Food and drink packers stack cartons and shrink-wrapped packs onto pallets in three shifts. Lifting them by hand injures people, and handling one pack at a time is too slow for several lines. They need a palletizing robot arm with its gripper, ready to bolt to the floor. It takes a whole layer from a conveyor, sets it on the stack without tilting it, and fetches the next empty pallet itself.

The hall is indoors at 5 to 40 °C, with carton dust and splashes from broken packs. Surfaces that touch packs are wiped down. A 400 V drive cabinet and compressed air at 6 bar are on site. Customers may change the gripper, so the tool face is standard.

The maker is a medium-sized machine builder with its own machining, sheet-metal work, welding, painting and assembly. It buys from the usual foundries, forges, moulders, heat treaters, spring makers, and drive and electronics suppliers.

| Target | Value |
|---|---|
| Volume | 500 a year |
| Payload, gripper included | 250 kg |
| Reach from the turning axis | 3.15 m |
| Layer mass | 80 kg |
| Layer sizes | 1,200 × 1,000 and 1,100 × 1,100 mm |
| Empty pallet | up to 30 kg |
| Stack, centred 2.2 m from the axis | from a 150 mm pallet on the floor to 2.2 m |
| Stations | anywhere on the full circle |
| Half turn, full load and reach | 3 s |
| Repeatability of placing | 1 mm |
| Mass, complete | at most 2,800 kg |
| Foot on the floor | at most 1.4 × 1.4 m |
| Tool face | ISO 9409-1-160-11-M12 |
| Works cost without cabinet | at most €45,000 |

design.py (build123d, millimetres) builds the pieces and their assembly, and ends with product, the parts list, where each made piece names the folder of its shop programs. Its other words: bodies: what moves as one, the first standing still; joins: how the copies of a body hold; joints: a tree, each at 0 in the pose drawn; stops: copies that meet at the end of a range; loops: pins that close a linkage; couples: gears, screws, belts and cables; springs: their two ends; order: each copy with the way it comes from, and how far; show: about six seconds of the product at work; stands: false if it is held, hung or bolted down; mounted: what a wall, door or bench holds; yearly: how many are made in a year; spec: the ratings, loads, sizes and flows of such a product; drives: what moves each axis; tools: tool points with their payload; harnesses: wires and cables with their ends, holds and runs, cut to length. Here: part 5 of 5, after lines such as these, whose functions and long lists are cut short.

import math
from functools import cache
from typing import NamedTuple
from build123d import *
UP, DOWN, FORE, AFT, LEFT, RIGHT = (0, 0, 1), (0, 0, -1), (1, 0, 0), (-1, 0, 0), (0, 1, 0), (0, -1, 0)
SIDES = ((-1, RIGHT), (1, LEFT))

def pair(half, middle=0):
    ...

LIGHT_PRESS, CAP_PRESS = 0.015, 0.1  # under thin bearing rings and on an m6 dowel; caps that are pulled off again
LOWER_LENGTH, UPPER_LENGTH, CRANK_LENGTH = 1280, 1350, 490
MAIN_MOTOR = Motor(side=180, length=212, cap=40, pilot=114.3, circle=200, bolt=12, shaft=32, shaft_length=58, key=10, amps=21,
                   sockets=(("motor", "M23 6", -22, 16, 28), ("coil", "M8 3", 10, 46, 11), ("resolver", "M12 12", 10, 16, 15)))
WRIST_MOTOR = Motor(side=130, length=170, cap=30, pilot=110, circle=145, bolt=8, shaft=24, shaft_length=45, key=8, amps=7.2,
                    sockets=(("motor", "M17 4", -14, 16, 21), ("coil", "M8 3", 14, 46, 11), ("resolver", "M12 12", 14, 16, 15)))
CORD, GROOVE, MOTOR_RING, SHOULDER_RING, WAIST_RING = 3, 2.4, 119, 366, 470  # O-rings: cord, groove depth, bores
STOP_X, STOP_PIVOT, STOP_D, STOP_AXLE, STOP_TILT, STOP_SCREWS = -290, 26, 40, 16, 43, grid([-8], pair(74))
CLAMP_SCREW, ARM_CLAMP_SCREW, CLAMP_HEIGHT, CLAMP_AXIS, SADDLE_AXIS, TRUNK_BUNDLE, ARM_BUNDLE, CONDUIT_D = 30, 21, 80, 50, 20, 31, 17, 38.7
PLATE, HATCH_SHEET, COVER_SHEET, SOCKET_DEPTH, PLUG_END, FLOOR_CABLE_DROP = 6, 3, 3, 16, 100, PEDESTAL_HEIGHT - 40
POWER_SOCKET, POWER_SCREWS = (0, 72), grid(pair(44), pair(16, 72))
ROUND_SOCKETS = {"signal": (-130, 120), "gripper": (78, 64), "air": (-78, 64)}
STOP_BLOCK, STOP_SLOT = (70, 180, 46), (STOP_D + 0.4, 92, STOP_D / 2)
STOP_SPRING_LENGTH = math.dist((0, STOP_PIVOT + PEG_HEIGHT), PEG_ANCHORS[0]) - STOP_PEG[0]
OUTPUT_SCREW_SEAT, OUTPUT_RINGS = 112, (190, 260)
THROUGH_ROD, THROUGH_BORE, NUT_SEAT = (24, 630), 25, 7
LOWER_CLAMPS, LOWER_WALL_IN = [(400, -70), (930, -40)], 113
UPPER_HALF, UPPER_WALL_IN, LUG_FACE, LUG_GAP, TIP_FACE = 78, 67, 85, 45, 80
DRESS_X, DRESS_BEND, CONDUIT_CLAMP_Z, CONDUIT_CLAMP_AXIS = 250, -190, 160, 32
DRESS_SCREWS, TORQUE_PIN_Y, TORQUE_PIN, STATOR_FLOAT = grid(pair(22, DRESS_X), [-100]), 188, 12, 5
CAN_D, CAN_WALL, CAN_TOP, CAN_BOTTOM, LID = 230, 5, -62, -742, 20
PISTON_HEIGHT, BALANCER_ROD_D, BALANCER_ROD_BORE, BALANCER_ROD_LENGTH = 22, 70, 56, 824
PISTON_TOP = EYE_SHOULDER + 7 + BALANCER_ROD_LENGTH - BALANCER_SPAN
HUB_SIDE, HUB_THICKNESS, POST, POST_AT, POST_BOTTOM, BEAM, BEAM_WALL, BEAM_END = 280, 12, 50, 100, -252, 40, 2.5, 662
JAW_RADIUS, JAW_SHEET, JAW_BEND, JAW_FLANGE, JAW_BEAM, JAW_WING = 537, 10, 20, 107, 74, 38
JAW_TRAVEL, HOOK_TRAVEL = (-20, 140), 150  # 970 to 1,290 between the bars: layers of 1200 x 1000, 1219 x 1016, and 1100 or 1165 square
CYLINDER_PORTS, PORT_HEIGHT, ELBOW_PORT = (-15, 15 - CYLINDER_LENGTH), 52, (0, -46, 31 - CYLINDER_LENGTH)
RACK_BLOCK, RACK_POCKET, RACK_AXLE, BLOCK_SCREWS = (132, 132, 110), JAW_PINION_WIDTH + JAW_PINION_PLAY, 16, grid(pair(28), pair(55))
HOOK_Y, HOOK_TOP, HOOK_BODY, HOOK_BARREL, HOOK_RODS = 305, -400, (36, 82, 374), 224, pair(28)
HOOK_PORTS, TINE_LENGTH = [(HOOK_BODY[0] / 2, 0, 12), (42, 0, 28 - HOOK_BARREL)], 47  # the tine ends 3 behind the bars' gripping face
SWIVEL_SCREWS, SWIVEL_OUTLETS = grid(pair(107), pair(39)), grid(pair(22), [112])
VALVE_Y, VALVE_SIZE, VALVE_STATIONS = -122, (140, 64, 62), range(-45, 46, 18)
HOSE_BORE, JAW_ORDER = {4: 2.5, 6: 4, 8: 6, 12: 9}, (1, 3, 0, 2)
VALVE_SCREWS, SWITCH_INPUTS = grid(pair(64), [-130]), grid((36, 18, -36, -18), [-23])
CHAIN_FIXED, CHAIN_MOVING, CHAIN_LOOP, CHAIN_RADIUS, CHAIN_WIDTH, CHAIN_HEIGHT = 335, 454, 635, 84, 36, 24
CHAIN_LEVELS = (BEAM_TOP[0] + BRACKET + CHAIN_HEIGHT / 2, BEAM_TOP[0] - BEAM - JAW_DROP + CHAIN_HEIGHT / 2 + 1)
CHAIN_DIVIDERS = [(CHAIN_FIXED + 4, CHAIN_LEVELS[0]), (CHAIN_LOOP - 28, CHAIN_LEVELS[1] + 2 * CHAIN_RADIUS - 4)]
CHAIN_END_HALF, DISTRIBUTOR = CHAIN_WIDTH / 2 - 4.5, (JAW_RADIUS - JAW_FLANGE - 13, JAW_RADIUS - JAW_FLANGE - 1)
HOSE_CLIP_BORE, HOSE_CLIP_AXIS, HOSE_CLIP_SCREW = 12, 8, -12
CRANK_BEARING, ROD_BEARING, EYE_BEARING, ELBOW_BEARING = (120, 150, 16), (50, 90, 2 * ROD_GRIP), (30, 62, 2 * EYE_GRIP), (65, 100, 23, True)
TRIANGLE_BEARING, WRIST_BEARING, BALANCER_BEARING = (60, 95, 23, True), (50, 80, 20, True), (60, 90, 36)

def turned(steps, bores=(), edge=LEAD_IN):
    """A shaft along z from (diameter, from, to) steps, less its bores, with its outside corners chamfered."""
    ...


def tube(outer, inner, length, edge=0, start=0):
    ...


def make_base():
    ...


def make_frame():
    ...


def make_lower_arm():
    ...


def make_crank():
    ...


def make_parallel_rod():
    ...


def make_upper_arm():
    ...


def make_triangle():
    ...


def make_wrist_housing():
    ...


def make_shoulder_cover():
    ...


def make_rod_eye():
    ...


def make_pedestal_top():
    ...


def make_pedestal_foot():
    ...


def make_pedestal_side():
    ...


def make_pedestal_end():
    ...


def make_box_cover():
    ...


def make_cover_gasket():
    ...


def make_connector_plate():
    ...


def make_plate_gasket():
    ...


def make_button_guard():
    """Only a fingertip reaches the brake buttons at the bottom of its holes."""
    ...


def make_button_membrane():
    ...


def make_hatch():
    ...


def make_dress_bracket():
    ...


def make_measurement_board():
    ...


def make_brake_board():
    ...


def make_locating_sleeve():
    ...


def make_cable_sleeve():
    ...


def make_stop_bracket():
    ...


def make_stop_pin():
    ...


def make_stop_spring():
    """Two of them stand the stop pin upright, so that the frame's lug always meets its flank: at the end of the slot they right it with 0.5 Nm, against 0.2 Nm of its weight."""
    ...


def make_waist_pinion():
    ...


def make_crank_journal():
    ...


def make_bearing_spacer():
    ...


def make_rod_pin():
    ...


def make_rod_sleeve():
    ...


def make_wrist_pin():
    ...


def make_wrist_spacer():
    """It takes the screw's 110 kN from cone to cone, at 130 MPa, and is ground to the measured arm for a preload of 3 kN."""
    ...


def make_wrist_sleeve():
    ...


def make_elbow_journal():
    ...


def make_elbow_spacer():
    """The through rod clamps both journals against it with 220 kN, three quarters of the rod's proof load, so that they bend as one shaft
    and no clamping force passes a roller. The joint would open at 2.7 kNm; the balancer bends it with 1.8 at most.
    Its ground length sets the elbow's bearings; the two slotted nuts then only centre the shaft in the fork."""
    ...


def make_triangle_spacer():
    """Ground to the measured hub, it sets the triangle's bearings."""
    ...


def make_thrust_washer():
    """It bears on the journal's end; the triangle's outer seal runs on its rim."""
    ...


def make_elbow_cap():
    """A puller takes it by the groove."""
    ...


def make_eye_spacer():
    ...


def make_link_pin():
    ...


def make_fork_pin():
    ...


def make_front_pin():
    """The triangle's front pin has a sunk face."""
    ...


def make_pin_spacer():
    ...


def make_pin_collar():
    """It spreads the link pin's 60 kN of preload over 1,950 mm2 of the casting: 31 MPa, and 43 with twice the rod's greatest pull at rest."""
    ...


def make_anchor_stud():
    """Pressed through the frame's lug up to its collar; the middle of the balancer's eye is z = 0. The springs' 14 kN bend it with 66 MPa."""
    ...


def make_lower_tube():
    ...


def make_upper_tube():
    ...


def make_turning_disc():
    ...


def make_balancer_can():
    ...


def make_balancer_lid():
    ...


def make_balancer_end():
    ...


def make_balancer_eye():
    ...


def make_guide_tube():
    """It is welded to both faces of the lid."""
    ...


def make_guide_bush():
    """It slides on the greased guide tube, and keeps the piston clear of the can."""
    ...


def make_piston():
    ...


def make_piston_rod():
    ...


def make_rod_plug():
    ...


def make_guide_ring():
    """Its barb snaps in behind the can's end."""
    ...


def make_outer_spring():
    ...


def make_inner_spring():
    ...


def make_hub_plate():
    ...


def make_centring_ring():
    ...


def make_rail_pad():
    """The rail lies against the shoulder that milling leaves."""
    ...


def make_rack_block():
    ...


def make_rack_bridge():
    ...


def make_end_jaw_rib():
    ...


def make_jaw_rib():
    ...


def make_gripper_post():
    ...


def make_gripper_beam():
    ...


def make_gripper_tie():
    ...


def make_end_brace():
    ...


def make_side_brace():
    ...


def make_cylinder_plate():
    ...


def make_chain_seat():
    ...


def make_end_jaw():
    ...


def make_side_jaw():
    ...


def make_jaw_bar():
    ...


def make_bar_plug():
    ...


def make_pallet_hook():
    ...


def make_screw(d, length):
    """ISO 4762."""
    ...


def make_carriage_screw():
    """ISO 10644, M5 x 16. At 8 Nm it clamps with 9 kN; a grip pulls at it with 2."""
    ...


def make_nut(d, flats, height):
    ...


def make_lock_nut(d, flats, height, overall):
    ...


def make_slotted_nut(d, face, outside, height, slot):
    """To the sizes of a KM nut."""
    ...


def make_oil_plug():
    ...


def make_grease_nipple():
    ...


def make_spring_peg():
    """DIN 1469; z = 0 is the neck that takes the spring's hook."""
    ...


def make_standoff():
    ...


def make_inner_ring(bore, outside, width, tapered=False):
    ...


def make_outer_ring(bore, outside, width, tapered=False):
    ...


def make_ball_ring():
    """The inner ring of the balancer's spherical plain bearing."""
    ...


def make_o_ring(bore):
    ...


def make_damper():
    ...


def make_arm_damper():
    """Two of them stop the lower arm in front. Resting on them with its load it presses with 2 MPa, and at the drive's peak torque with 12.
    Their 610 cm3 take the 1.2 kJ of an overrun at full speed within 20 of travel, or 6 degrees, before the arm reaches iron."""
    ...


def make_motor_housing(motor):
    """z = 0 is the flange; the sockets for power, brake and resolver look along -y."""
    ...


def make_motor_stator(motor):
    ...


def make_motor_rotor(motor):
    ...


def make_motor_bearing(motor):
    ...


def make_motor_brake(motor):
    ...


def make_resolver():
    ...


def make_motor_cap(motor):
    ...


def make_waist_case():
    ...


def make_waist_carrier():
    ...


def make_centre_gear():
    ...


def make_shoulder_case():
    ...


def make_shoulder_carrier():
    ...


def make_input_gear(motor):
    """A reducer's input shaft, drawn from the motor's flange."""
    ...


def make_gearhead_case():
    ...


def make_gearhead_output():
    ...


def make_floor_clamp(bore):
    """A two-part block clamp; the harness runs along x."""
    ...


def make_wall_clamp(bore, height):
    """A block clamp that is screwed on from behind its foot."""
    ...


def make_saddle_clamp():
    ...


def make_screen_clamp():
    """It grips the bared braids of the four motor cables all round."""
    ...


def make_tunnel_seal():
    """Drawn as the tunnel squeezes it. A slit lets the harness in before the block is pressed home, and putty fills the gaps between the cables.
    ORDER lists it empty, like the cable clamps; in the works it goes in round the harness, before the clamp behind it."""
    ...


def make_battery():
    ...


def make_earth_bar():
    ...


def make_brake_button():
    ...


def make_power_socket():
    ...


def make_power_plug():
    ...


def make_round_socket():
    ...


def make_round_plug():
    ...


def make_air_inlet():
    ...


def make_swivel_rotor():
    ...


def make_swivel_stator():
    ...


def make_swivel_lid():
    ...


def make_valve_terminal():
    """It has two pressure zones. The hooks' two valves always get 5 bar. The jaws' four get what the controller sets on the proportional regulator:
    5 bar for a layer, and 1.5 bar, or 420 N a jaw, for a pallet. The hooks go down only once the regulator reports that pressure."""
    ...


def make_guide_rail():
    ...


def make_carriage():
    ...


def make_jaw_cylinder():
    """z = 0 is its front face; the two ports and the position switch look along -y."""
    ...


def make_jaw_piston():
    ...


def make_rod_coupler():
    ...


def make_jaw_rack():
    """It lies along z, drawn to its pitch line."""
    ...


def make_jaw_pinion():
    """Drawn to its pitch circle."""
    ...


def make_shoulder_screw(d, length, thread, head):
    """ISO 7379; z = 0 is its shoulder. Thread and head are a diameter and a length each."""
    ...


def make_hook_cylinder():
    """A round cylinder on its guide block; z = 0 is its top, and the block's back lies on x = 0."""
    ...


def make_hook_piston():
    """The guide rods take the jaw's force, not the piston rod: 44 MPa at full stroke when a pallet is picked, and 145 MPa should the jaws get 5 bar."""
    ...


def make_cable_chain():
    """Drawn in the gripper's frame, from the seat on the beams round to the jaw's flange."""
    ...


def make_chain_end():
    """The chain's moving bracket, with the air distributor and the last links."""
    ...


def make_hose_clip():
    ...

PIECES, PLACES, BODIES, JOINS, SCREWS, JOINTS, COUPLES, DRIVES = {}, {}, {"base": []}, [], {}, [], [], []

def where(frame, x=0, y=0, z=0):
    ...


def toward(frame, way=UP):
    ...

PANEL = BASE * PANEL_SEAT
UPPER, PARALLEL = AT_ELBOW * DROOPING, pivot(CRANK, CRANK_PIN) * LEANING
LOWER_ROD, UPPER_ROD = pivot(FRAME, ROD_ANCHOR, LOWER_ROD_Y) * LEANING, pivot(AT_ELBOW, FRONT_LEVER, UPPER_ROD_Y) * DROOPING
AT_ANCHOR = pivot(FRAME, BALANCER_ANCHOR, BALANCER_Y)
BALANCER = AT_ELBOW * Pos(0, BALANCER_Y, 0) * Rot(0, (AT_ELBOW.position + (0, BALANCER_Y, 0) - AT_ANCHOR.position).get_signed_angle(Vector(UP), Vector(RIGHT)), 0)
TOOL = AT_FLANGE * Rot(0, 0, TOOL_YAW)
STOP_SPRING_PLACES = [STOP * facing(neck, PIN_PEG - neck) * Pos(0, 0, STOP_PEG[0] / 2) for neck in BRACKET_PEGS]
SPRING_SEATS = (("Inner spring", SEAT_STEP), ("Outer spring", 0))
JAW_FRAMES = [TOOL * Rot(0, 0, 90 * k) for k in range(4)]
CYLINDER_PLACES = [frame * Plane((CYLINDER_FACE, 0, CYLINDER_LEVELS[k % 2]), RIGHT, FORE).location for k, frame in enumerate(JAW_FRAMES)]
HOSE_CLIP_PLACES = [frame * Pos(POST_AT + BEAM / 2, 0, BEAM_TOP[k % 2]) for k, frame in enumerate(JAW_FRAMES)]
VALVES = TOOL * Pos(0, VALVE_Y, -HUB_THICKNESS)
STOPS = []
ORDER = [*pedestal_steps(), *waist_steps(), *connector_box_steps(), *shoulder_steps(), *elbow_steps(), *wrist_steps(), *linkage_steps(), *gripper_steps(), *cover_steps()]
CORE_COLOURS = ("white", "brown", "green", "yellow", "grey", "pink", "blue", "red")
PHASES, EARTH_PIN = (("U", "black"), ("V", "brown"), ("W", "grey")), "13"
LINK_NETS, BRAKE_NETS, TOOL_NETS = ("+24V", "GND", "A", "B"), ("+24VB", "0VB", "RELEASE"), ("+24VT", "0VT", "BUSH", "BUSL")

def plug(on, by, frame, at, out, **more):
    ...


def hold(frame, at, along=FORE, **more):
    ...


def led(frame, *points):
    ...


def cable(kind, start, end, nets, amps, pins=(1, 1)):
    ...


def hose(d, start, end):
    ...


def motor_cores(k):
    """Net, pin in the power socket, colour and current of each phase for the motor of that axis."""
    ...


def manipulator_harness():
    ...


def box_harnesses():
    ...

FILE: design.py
def floor_cable(name, socket, drawn, by, point, kind, cores, **more):
    """It hangs from its plug beside the pedestal and goes on to the cabinet."""
    start = PANEL * Pos(*point, PLATE + (PLUG_END if drawn else 24))
    return {"name": name,
            "ends": {"robot": plug(socket, by, start, (0, 0, 0), UP, **({"drawn": drawn} if drawn else {}), **more),
                     "cabinet": {"by": "open", "at": where(PANEL, point[0], -FLOOR_CABLE_DROP, 280), "out": UP}},
            "runs": [["robot", FLOOR_CABLE_DROP + point[1] + (125 if drawn else 190), *led(PANEL, (point[0], point[1] - 45, 225), (point[0], point[1] - 190, 282)), "cabinet"]],
            "cables": [{"kind": kind, "from": "robot", "to": "cabinet", "cores": [[net, pin, pin, colour, amps] for net, pin, colour, amps in cores]} if cores else hose(12, "robot", "cabinet")]}


def floor_cables():
    def cores(nets):
        return [(net, str(k + 1), CORE_COLOURS[k], 3 if net in BRAKE_NETS else 1) for k, net in enumerate(nets)]

    return [floor_cable("Power cable", "Power socket-1", "Power plug-1", "heavy-duty 13", POWER_SOCKET, "13x6 screened cable, grey",
                        [*[core for k in range(1, 5) for core in motor_cores(k)], ("PE", EARTH_PIN, "green-yellow", 0)], amps=40),
            floor_cable("Signal cable", "Signal socket-1", "Signal plug-1", "M23 12", ROUND_SOCKETS["signal"], "7x0.75 screened cable, grey", cores(LINK_NETS + BRAKE_NETS), keyed="insert coded N"),
            floor_cable("Gripper cable", "Signal socket-2", "Signal plug-2", "M23 12", ROUND_SOCKETS["gripper"], "4x0.75 screened cable", cores(TOOL_NETS), keyed="insert coded S"),
            floor_cable("Air supply", "Air inlet-1", None, "fitting", ROUND_SOCKETS["air"], None, [])]


def valve_port(station, side):
    return plug("Valve terminal-1", "fitting", VALVES, (VALVE_STATIONS[station], side * 12, -VALVE_SIZE[2]), DOWN)


def valve_socket(by, x, z):
    return plug("Valve terminal-1", by, VALVES, (x, VALVE_SIZE[1] / 2, z), LEFT)


def valve_supply():
    air, bus = [(*point, -HUB_THICKNESS - 2) for point in SWIVEL_OUTLETS]
    return [{"name": "Valve air", "ends": {"rotor": plug("Feed through rotor-1", "fitting", TOOL, air, DOWN), "valves": valve_socket("fitting", -9, -44)},
             "runs": [["rotor", 240, *led(TOOL, (-20, 70, -62)), "valves"]], "cables": [hose(8, "rotor", "valves")]},
            {"name": "Valve bus", "ends": {"rotor": plug("Feed through rotor-1", "mould", TOOL, bus, DOWN), "valves": valve_socket("M12 4", 9, -44)},
             "runs": [["rotor", 200, *led(TOOL, (20, 70, -66)), "valves"]], "cables": [cable("4x0.25 screened cable", "rotor", "valves", TOOL_NETS, 1)]}]


def jaw_harness(k, station, lengths, way):
    """Two hoses and the switch's lead, clipped to the cross tie behind the cylinder."""
    number, place, x = JAW_ORDER.index(k) + 1, CYLINDER_PLACES[k], VALVE_STATIONS[station]
    cylinder = f"Jaw cylinder-{number}"
    ends = {"open": valve_port(station, 1), "shut": valve_port(station, -1),
            "input": plug("Valve terminal-1", "M8 3", VALVES, (*SWITCH_INPUTS[k], -VALVE_SIZE[2]), DOWN, keyed="jaw number on a marker sleeve"),
            "rear": plug(cylinder, "fitting", place, ELBOW_PORT, UP), "front": plug(cylinder, "fitting", place, (0, -PORT_HEIGHT, CYLINDER_PORTS[0]), RIGHT),
            "switch": plug(cylinder, "mould", place, (13, -42, -160), RIGHT)}
    ways = {"open": [way], "shut": [(x, -105, -104), way], "input": [*[(SWITCH_INPUTS[k][0], y, z) for y, z in ((-126, -126), (-90, -110))], way]}
    return {"name": f"Jaw {k + 1}", "ends": ends, "holds": {"clip": hold(HOSE_CLIP_PLACES[k], (0, 0, HOSE_CLIP_AXIS), by=f"Hose clip-{number}")},
            "runs": [[end, length, *led(TOOL, *ways.get(end, ())), "clip"] for end, length in zip(ends, (*lengths, 160, 290, 152))],
            "cables": [hose(6, "open", "rear"), hose(6, "shut", "front"), cable("3x0.14 cable, yellow", "input", "switch", ("+24VT", "0VT", f"JAW{k + 1}"), 0.02)]}


def hook_harnesses(k, station):
    """Two hoses through the energy chain to the distributor on an end jaw, and two from there to each hook cylinder."""
    frame, number, (high, low) = JAW_FRAMES[k], k // 2 + 1, CHAIN_LEVELS
    chain, distributor, ways = f"Cable chain-{number}", f"Chain end-{number}", (("lower", 1), ("lift", -1))
    x = VALVE_STATIONS[station]
    inboard = [*led(TOOL, (x, -70, -112)), *led(frame, (100, (k - 1) * 30, -160))]
    feed = {"name": f"Hook feed {number}", "cables": [hose(4, way, "distributor") for way, _ in ways],
            "ends": {**{way: valve_port(station, side) for way, side in ways},
                     "distributor": plug(distributor, "fitting", frame, (DISTRIBUTOR[1], 0, low), FORE, row=toward(frame, LEFT), pitch=10)},
            "holds": {name: hold(frame, (r, 0, z), by=chain) for name, (r, z) in zip(("bracket", "crest"), CHAIN_DIVIDERS)},
            "runs": [["lower", 400 + 5 * k, *led(TOOL, (x, -100, -104)), *inboard, "bracket"], ["lift", 425 + 5 * k, *led(TOOL, (x, -110, -108)), *inboard, "bracket"],
                     ["bracket", 284, *led(frame, (400, 0, high + 3), (500, 0, high + 42), (575, 0, high + 76)), "crest"],
                     {"via": ["crest", round(2 * CHAIN_LOOP - CHAIN_DIVIDERS[1][0] - DISTRIBUTOR[1] + math.pi * CHAIN_RADIUS), "distributor"], "chain": True}]}
    return [feed, *[{"name": f"Hook {k + n} {way}", "cables": [hose(4, "distributor", "cylinder")],
                     "ends": {"distributor": plug(distributor, "fitting", frame, (sum(DISTRIBUTOR) / 2, s * CHAIN_END_HALF, low - 31 + 4.5 * side), out),
                              "cylinder": plug(f"Hook cylinder-{k + n}", "fitting", frame * Pos(JAW_RADIUS, s * HOOK_Y, HOOK_TOP), port, UP)},
                     "runs": [["distributor", length, *led(frame, (418, s * 150, low - 24 + 5 * side), (455, s * 240, low + 22 - 6 * side), (530, s * 295, low + 15 - 6 * side),
                                                           (JAW_RADIUS + port[0] + 2, s * HOOK_Y, low - 60)), "cylinder"]]}
                    for n, (s, out) in enumerate(SIDES, 1) for (way, side), port, length in zip(ways, HOOK_PORTS, (480, 710))]]


HARNESSES = [manipulator_harness(), *box_harnesses(), *floor_cables(), *valve_supply(),
             jaw_harness(0, 4, (238, 262, 245), (30, -40, -125)),
             jaw_harness(1, 3, (256, 282, 295), (10, 10, -112)),
             jaw_harness(2, 1, (238, 262, 265), (-30, -40, -125)),
             jaw_harness(3, 2, (255, 285, 250), (-25, -25, -100)),
             *hook_harnesses(0, 5), *hook_harnesses(2, 0)]


def copies(name, piece):
    return [place * piece for place in PLACES[name]]


def screws(name):
    return copies(name, make_screw(*SCREWS[name]))


if __name__ == "__main__":
    assembly = Compound(children=[
        *copies("Pedestal foot", make_pedestal_foot()),  # Pedestal foot
        *copies("Pedestal end", make_pedestal_end()),  # Pedestal end
        *copies("Pedestal side", make_pedestal_side()),  # Pedestal side
        *copies("Pedestal top", make_pedestal_top()),  # Pedestal top
        *copies("Locating sleeve", make_locating_sleeve()),  # Locating sleeve
        *copies("Frame", make_frame()),  # Frame
        *copies("Base", make_base()),  # Base
        *copies("Waist reducer case", make_waist_case()),  # Waist reducer case
        *copies("Waist reducer carrier", make_waist_carrier()),  # Waist reducer carrier
        *copies("Centre gear", make_centre_gear()),  # Centre gear
        *copies("Sleeve seal", tube(160, 135, 12)),  # Sleeve seal
        *copies("Waist O ring", make_o_ring(WAIST_RING)),  # Waist O ring
        *screws("Waist case screw"),  # Waist case screw
        *copies("Cable sleeve", make_cable_sleeve()),  # Cable sleeve
        *screws("Sleeve screw"),  # Sleeve screw
        *screws("Waist carrier screw"),  # Waist carrier screw
        *copies("Oil plug", make_oil_plug()),  # Oil plug
        *copies("Base washer", tube(44, 25, 4)),  # Base washer
        *copies("Base bolt", make_screw(24, 140)),  # Base bolt
        *copies("Main motor housing", make_motor_housing(MAIN_MOTOR)),  # Main motor housing
        *copies("Main motor rotor", make_motor_rotor(MAIN_MOTOR)),  # Main motor rotor
        *copies("Main motor stator", make_motor_stator(MAIN_MOTOR)),  # Main motor stator
        *copies("Main motor bearing", make_motor_bearing(MAIN_MOTOR)),  # Main motor bearing
        *copies("Main motor brake", make_motor_brake(MAIN_MOTOR)),  # Main motor brake
        *copies("Main motor resolver", make_resolver()),  # Main motor resolver
        *copies("Main motor cap", make_motor_cap(MAIN_MOTOR)),  # Main motor cap
        *screws("Motor cap screw"),  # Motor cap screw
        *copies("Motor O ring", make_o_ring(MOTOR_RING)),  # Motor O ring
        *copies("Waist pinion", make_waist_pinion()),  # Waist pinion
        *copies("Pinion washer", tube(40, 10.5, 3)),  # Pinion washer
        *screws("Pinion screw"),  # Pinion screw
        *screws("Main motor screw"),  # Main motor screw
        *copies("Stop bracket", make_stop_bracket()),  # Stop bracket
        *copies("Stop pin", make_stop_pin()),  # Stop pin
        *copies("Stop axle", turned([(STOP_AXLE + LIGHT_PRESS, 0, STOP_BLOCK[0])], edge=1.2)),  # Stop axle
        *copies("Spring peg", make_spring_peg()),  # Spring peg
        *copies("Stop spring", make_stop_spring()),  # Stop spring
        *screws("Stop screw"),  # Stop screw
        *copies("Brake button", make_brake_button()),  # Brake button
        *copies("Connector plate", make_connector_plate()),  # Connector plate
        *copies("Power socket", make_power_socket()),  # Power socket
        *screws("Socket screw"),  # Socket screw
        *copies("Signal socket", make_round_socket()),  # Signal socket
        *copies("Air inlet", make_air_inlet()),  # Air inlet
        *copies("Socket nut", make_nut(20, 26, 4)),  # Socket nut
        *copies("Standoff", make_standoff()),  # Standoff
        *copies("Brake board", make_brake_board()),  # Brake board
        *screws("Board screw"),  # Board screw
        *copies("Measurement board", make_measurement_board()),  # Measurement board
        *copies("Backup battery", make_battery()),  # Backup battery
        *copies("Button membrane", make_button_membrane()),  # Button membrane
        *copies("Button guard", make_button_guard()),  # Button guard
        *screws("Guard screw"),  # Guard screw
        *copies("Contact washer", tube(12, 6.4, 1)),  # Contact washer
        *screws("Bonding screw"),  # Bonding screw
        *copies("Earth bar", make_earth_bar()),  # Earth bar
        *copies("Screen clamp", make_screen_clamp()),  # Screen clamp
        *screws("Earth screw"),  # Earth screw
        *copies("Tunnel seal", make_tunnel_seal()),  # Tunnel seal
        *copies("Trunk clamp", make_floor_clamp(TRUNK_BUNDLE)),  # Trunk clamp
        *screws("Floor clamp screw"),  # Floor clamp screw
        *copies("Deck clamp", make_floor_clamp(ARM_BUNDLE)),  # Deck clamp
        *copies("Plate gasket", make_plate_gasket()),  # Plate gasket
        *screws("Plate screw"),  # Plate screw
        *copies("Power plug", make_power_plug()),  # Power plug
        *copies("Signal plug", make_round_plug()),  # Signal plug
        *copies("Lower arm", make_lower_arm()),  # Lower arm
        *copies("Crank", make_crank()),  # Crank
        *copies("Lower arm clamp", make_wall_clamp(ARM_BUNDLE, LOWER_WALL_IN)),  # Lower arm clamp
        *screws("Lower arm clamp screw"),  # Lower arm clamp screw
        *copies("Damper", make_damper()),  # Damper
        *copies("Arm damper", make_arm_damper()),  # Arm damper
        *screws("Arm damper screw"),  # Arm damper screw
        *copies("Crank bearing inner ring", make_inner_ring(*CRANK_BEARING)),  # Crank bearing inner ring
        *copies("Crank bearing outer ring", make_outer_ring(*CRANK_BEARING)),  # Crank bearing outer ring
        *copies("Bearing spacer", make_bearing_spacer()),  # Bearing spacer
        *copies("Crank journal", make_crank_journal()),  # Crank journal
        *copies("Parallel rod", make_parallel_rod()),  # Parallel rod
        *copies("Rod bearing inner ring", make_inner_ring(*ROD_BEARING)),  # Rod bearing inner ring
        *copies("Rod bearing outer ring", make_outer_ring(*ROD_BEARING)),  # Rod bearing outer ring
        *copies("Rod seal", tube(90, 60, 10)),  # Rod seal
        *copies("Rod pin", make_rod_pin()),  # Rod pin
        *copies("Rod sleeve", make_rod_sleeve()),  # Rod sleeve
        *screws("Rod pin screw"),  # Rod pin screw
        *screws("Pin lock screw"),  # Pin lock screw
        *copies("Shoulder reducer case", make_shoulder_case()),  # Shoulder reducer case
        *copies("Shoulder reducer carrier", make_shoulder_carrier()),  # Shoulder reducer carrier
        *copies("Shoulder input gear", make_input_gear(MAIN_MOTOR)),  # Shoulder input gear
        *copies("Inner output O ring", make_o_ring(OUTPUT_RINGS[0])),  # Inner output O ring
        *copies("Outer output O ring", make_o_ring(OUTPUT_RINGS[1])),  # Outer output O ring
        *copies("Shoulder O ring", make_o_ring(SHOULDER_RING)),  # Shoulder O ring
        *screws("Output screw"),  # Output screw
        *copies("Shoulder cover", make_shoulder_cover()),  # Shoulder cover
        *screws("Shoulder cover screw"),  # Shoulder cover screw
        *screws("Input gear screw"),  # Input gear screw
        *copies("Upper arm", make_upper_arm()),  # Upper arm
        *copies("Upper arm clamp", make_wall_clamp(ARM_BUNDLE, UPPER_WALL_IN)),  # Upper arm clamp
        *screws("Upper arm clamp screw"),  # Upper arm clamp screw
        *copies("Elbow bearing inner ring", make_inner_ring(*ELBOW_BEARING)),  # Elbow bearing inner ring
        *copies("Elbow bearing outer ring", make_outer_ring(*ELBOW_BEARING)),  # Elbow bearing outer ring
        *copies("Elbow seal", tube(100, 80, 10)),  # Elbow seal
        *copies("Wrist bearing inner ring", make_inner_ring(*WRIST_BEARING)),  # Wrist bearing inner ring
        *copies("Wrist bearing outer ring", make_outer_ring(*WRIST_BEARING)),  # Wrist bearing outer ring
        *copies("Wrist seal", tube(80, 60, 8)),  # Wrist seal
        *copies("Elbow journal", make_elbow_journal()),  # Elbow journal
        *copies("Journal nut", make_slotted_nut(80, 95, 105, 15, 8)),  # Journal nut
        *copies("Wrist spacer", make_wrist_spacer()),  # Wrist spacer
        *copies("Elbow spacer", make_elbow_spacer()),  # Elbow spacer
        *copies("Wrist housing", make_wrist_housing()),  # Wrist housing
        *copies("Wrist reducer case", make_gearhead_case()),  # Wrist reducer case
        *copies("Wrist reducer output", make_gearhead_output()),  # Wrist reducer output
        *copies("Wrist input gear", make_input_gear(WRIST_MOTOR)),  # Wrist input gear
        *copies("Wrist motor housing", make_motor_housing(WRIST_MOTOR)),  # Wrist motor housing
        *copies("Wrist motor rotor", make_motor_rotor(WRIST_MOTOR)),  # Wrist motor rotor
        *copies("Wrist motor stator", make_motor_stator(WRIST_MOTOR)),  # Wrist motor stator
        *copies("Wrist motor bearing", make_motor_bearing(WRIST_MOTOR)),  # Wrist motor bearing
        *copies("Wrist motor brake", make_motor_brake(WRIST_MOTOR)),  # Wrist motor brake
        *copies("Wrist motor resolver", make_resolver()),  # Wrist motor resolver
        *copies("Wrist motor cap", make_motor_cap(WRIST_MOTOR)),  # Wrist motor cap
        *screws("Wrist reducer screw"),  # Wrist reducer screw
        *copies("Disc dowel", turned([(12, 0, 24)], edge=1.2)),  # Disc dowel
        *copies("Turning disc", make_turning_disc()),  # Turning disc
        *screws("Disc screw"),  # Disc screw
        *screws("Wrist motor screw"),  # Wrist motor screw
        *copies("Wrist clamp", make_saddle_clamp()),  # Wrist clamp
        *screws("Wrist clamp screw"),  # Wrist clamp screw
        *copies("Wrist pin", make_wrist_pin()),  # Wrist pin
        *copies("Wrist sleeve", make_wrist_sleeve()),  # Wrist sleeve
        *screws("Wrist pin screw"),  # Wrist pin screw
        *screws("Wrist lock screw"),  # Wrist lock screw
        *copies("Triangle", make_triangle()),  # Triangle
        *copies("Triangle bearing inner ring", make_inner_ring(*TRIANGLE_BEARING)),  # Triangle bearing inner ring
        *copies("Triangle bearing outer ring", make_outer_ring(*TRIANGLE_BEARING)),  # Triangle bearing outer ring
        *copies("Triangle seal", tube(95, 72, 10)),  # Triangle seal
        *copies("Triangle spacer", make_triangle_spacer()),  # Triangle spacer
        *copies("Grease nipple", make_grease_nipple()),  # Grease nipple
        *copies("Balancer lid", make_balancer_lid()),  # Balancer lid
        *copies("Balancer eye", make_balancer_eye()),  # Balancer eye
        *copies("Guide tube", make_guide_tube()),  # Guide tube
        *copies("Guide bush", make_guide_bush()),  # Guide bush
        *copies("Balancer can", make_balancer_can()),  # Balancer can
        *copies("Balancer end", make_balancer_end()),  # Balancer end
        *copies("Piston rod", make_piston_rod()),  # Piston rod
        *copies("Piston", make_piston()),  # Piston
        *copies("Rod plug", make_rod_plug()),  # Rod plug
        *copies("Rod eye", make_rod_eye()),  # Rod eye
        *copies("Swivel bearing", tube(52, 30, 16, 0.5)),  # Swivel bearing
        *copies("Swivel washer", tube(48, 17, 6)),  # Swivel washer
        *screws("Swivel screw"),  # Swivel screw
        *copies("Guide ring", make_guide_ring()),  # Guide ring
        *copies("Inner spring", make_inner_spring()),  # Inner spring
        *copies("Outer spring", make_outer_spring()),  # Outer spring
        *copies("Eye bearing inner ring", make_inner_ring(*EYE_BEARING)),  # Eye bearing inner ring
        *copies("Eye bearing outer ring", make_outer_ring(*EYE_BEARING)),  # Eye bearing outer ring
        *copies("Pin spacer", make_pin_spacer()),  # Pin spacer
        *copies("Pin collar", make_pin_collar()),  # Pin collar
        *copies("Balancer bearing inner ring", make_ball_ring()),  # Balancer bearing inner ring
        *copies("Balancer bearing outer ring", make_outer_ring(*BALANCER_BEARING)),  # Balancer bearing outer ring
        *copies("Eye spacer", make_eye_spacer()),  # Eye spacer
        *copies("Anchor stud", make_anchor_stud()),  # Anchor stud
        *copies("Anchor washer", tube(42, 30.2, 5)),  # Anchor washer
        *copies("Anchor nut", make_slotted_nut(30, 38, 45, 10, 5)),  # Anchor nut
        *screws("Blanking screw"),  # Blanking screw
        *copies("Link pin", make_link_pin()),  # Link pin
        *copies("Through rod", turned([(THROUGH_ROD[0], *pair(THROUGH_ROD[1] / 2))])),  # Through rod
        *copies("Thrust washer", make_thrust_washer()),  # Thrust washer
        *copies("Elbow cap", make_elbow_cap()),  # Elbow cap
        *copies("Through rod nut", make_lock_nut(THROUGH_ROD[0], 36, 19, 24)),  # Through rod nut
        *copies("Lower tube", make_lower_tube()),  # Lower tube
        *copies("Fork pin", make_fork_pin()),  # Fork pin
        *copies("Front pin", make_front_pin()),  # Front pin
        *copies("Upper tube", make_upper_tube()),  # Upper tube
        *copies("Hub plate", make_hub_plate()),  # Hub plate
        *copies("Gripper post", make_gripper_post()),  # Gripper post
        *copies("Gripper tie", make_gripper_tie()),  # Gripper tie
        *copies("Gripper beam", make_gripper_beam()),  # Gripper beam
        *copies("End brace", make_end_brace()),  # End brace
        *copies("Cylinder plate", make_cylinder_plate()),  # Cylinder plate
        *copies("Chain seat", make_chain_seat()),  # Chain seat
        *copies("Side brace", make_side_brace()),  # Side brace
        *copies("Jaw cylinder", make_jaw_cylinder()),  # Jaw cylinder
        *copies("Jaw piston", make_jaw_piston()),  # Jaw piston
        *screws("Cylinder screw"),  # Cylinder screw
        *copies("Hose clip", make_hose_clip()),  # Hose clip
        *copies("Rail pad", make_rail_pad()),  # Rail pad
        *copies("Rack bridge", make_rack_bridge()),  # Rack bridge
        *copies("Rod coupler", make_rod_coupler()),  # Rod coupler
        *copies("Rack block", make_rack_block()),  # Rack block

        *copies("Jaw pinion", make_jaw_pinion()),  # Jaw pinion
        *copies("Pinion axle", make_shoulder_screw(RACK_AXLE, RACK_BLOCK[2], (12, 18), (24, 11))),  # Pinion axle
        *screws("Block screw"),  # Block screw
        *copies("Axle nut", make_nut(12, 18, 10.8)),  # Axle nut
        *copies("Jaw rack", make_jaw_rack()),  # Jaw rack
        *copies("Rack nut", make_nut(10, 16, 8.4)),  # Rack nut
        *copies("Jaw rib", make_jaw_rib()),  # Jaw rib
        *copies("End jaw rib", make_end_jaw_rib()),  # End jaw rib
        *copies("Guide rail", make_guide_rail()),  # Guide rail
        *screws("Rail screw"),  # Rail screw
        *copies("Carriage", make_carriage()),  # Carriage
        *copies("Side jaw", make_side_jaw()),  # Side jaw
        *copies("Jaw bar", make_jaw_bar()),  # Jaw bar
        *copies("Bar plug", make_bar_plug()),  # Bar plug
        *copies("Carriage screw", make_carriage_screw()),  # Carriage screw
        *copies("Piston nut", make_lock_nut(16, 24, 13, 18)),  # Piston nut
        *copies("End jaw", make_end_jaw()),  # End jaw
        *copies("Hook cylinder", make_hook_cylinder()),  # Hook cylinder
        *copies("Hook piston", make_hook_piston()),  # Hook piston
        *screws("Hook cylinder screw"),  # Hook cylinder screw
        *copies("Pallet hook", make_pallet_hook()),  # Pallet hook
        *screws("Gripper screw"),  # Gripper screw
        *copies("Chain end", make_chain_end()),  # Chain end
        *copies("Cable chain", make_cable_chain()),  # Cable chain
        *copies("Valve terminal", make_valve_terminal()),  # Valve terminal
        *screws("Valve screw"),  # Valve screw
        *copies("Centring ring", make_centring_ring()),  # Centring ring
        *copies("Tool dowel", turned([(12, 0, 24)], edge=1.2)),  # Tool dowel
        *copies("Feed through rotor", make_swivel_rotor()),  # Feed through rotor
        *copies("Feed through stator", make_swivel_stator()),  # Feed through stator
        *screws("Feed through screw"),  # Feed through screw
        *copies("Dress bracket", make_dress_bracket()),  # Dress bracket
        *copies("Conduit clamp", make_wall_clamp(CONDUIT_D, CONDUIT_CLAMP_AXIS)),  # Conduit clamp
        *screws("Conduit clamp screw"),  # Conduit clamp screw
        *screws("Tool screw"),  # Tool screw
        *screws("Dress bracket screw"),  # Dress bracket screw
        *copies("Torque pin", make_shoulder_screw(TORQUE_PIN, 16, (10, 16), (18, 9))),  # Torque pin
        *copies("Cover gasket", make_cover_gasket()),  # Cover gasket
        *copies("Box cover", make_box_cover()),  # Box cover
        *screws("Cover screw"),  # Cover screw
        *copies("Hatch", make_hatch()),  # Hatch
        *copies("Feed through lid", make_swivel_lid()),  # Feed through lid
    ])

JAWS, HOOKS = ["jaw 1", "jaw 2"], [f"hook {k}" for k in range(1, 5)]

product = {
    "name": "Four-axis palletizing robot with layer gripper",
    "yearly": 500,
    "pieces": PIECES,
    "bodies": BODIES,
    "joins": JOINS,
    "joints": sorted(JOINTS, key=lambda joint: joint["name"].startswith("hook")),
    "stops": STOPS,
    "loops": [{"between": ["parallel rod", "upper arm"], "at": where(PARALLEL, LOWER_LENGTH), "axis": LEFT},
              {"between": ["lower rod", "triangle"], "at": where(LOWER_ROD, LOWER_LENGTH), "axis": LEFT},
              {"between": ["upper rod", "wrist"], "at": where(UPPER_ROD, UPPER_LENGTH), "axis": LEFT},
              {"between": ["balancer rod", "frame"], "at": where(AT_ANCHOR), "axis": LEFT}],
    "couples": COUPLES,
    "springs": [*[{"copy": f"{name}-1", "from": ["balancer can", where(BALANCER, z=CAN_BOTTOM + LID + step)], "to": ["balancer rod", where(BALANCER, z=PISTON_TOP - PISTON_HEIGHT - step)]}
                  for name, step in SPRING_SEATS],
                *[{"copy": f"Stop spring-{k}", "from": ["base", where(place)], "to": ["stop pin", where(place, z=STOP_SPRING_LENGTH)]} for k, place in enumerate(STOP_SPRING_PLACES, 1)]],
    "drives": DRIVES,
    "tools": [{"on": "Turning disc-1", "at": where(TOOL), "payload_kg": 250}],
    "harnesses": HARNESSES,
    "order": ORDER,
    "show": [{"move": {"waist": 70, "tool": -70, **dict.fromkeys(JAWS, 120)}, "seconds": 1.2},
             {"move": {"shoulder": 28, "crank": 38}, "seconds": 0.9},
             {"move": dict.fromkeys(JAWS, 0), "seconds": 0.7},
             {"move": {"shoulder": 0, "crank": 0}, "seconds": 0.9},
             {"move": {"waist": 0, "tool": 90}, "seconds": 1.3},
             {"move": {"shoulder": 22, "crank": 34}, "seconds": 0.9},
             {"move": dict.fromkeys(JAWS, 120), "seconds": 0.7},
             {"move": {"shoulder": 0, "crank": 0, "tool": 0, **dict.fromkeys(HOOKS, HOOK_TRAVEL)}, "seconds": 1},
             {"move": dict.fromkeys(JAWS + HOOKS, 0), "seconds": 0.8}],
    "stands": False,
    "mounted": ["Pedestal foot-1"],
    # 1,650 kg for the robot; 690 kg for the pedestal and 155 kg for the gripper are estimates
    "spec": {"grams": 2495000, "volts": 400, "watts": 3000, "mates": [["Turning disc-1", "PCD 160"]]},
}
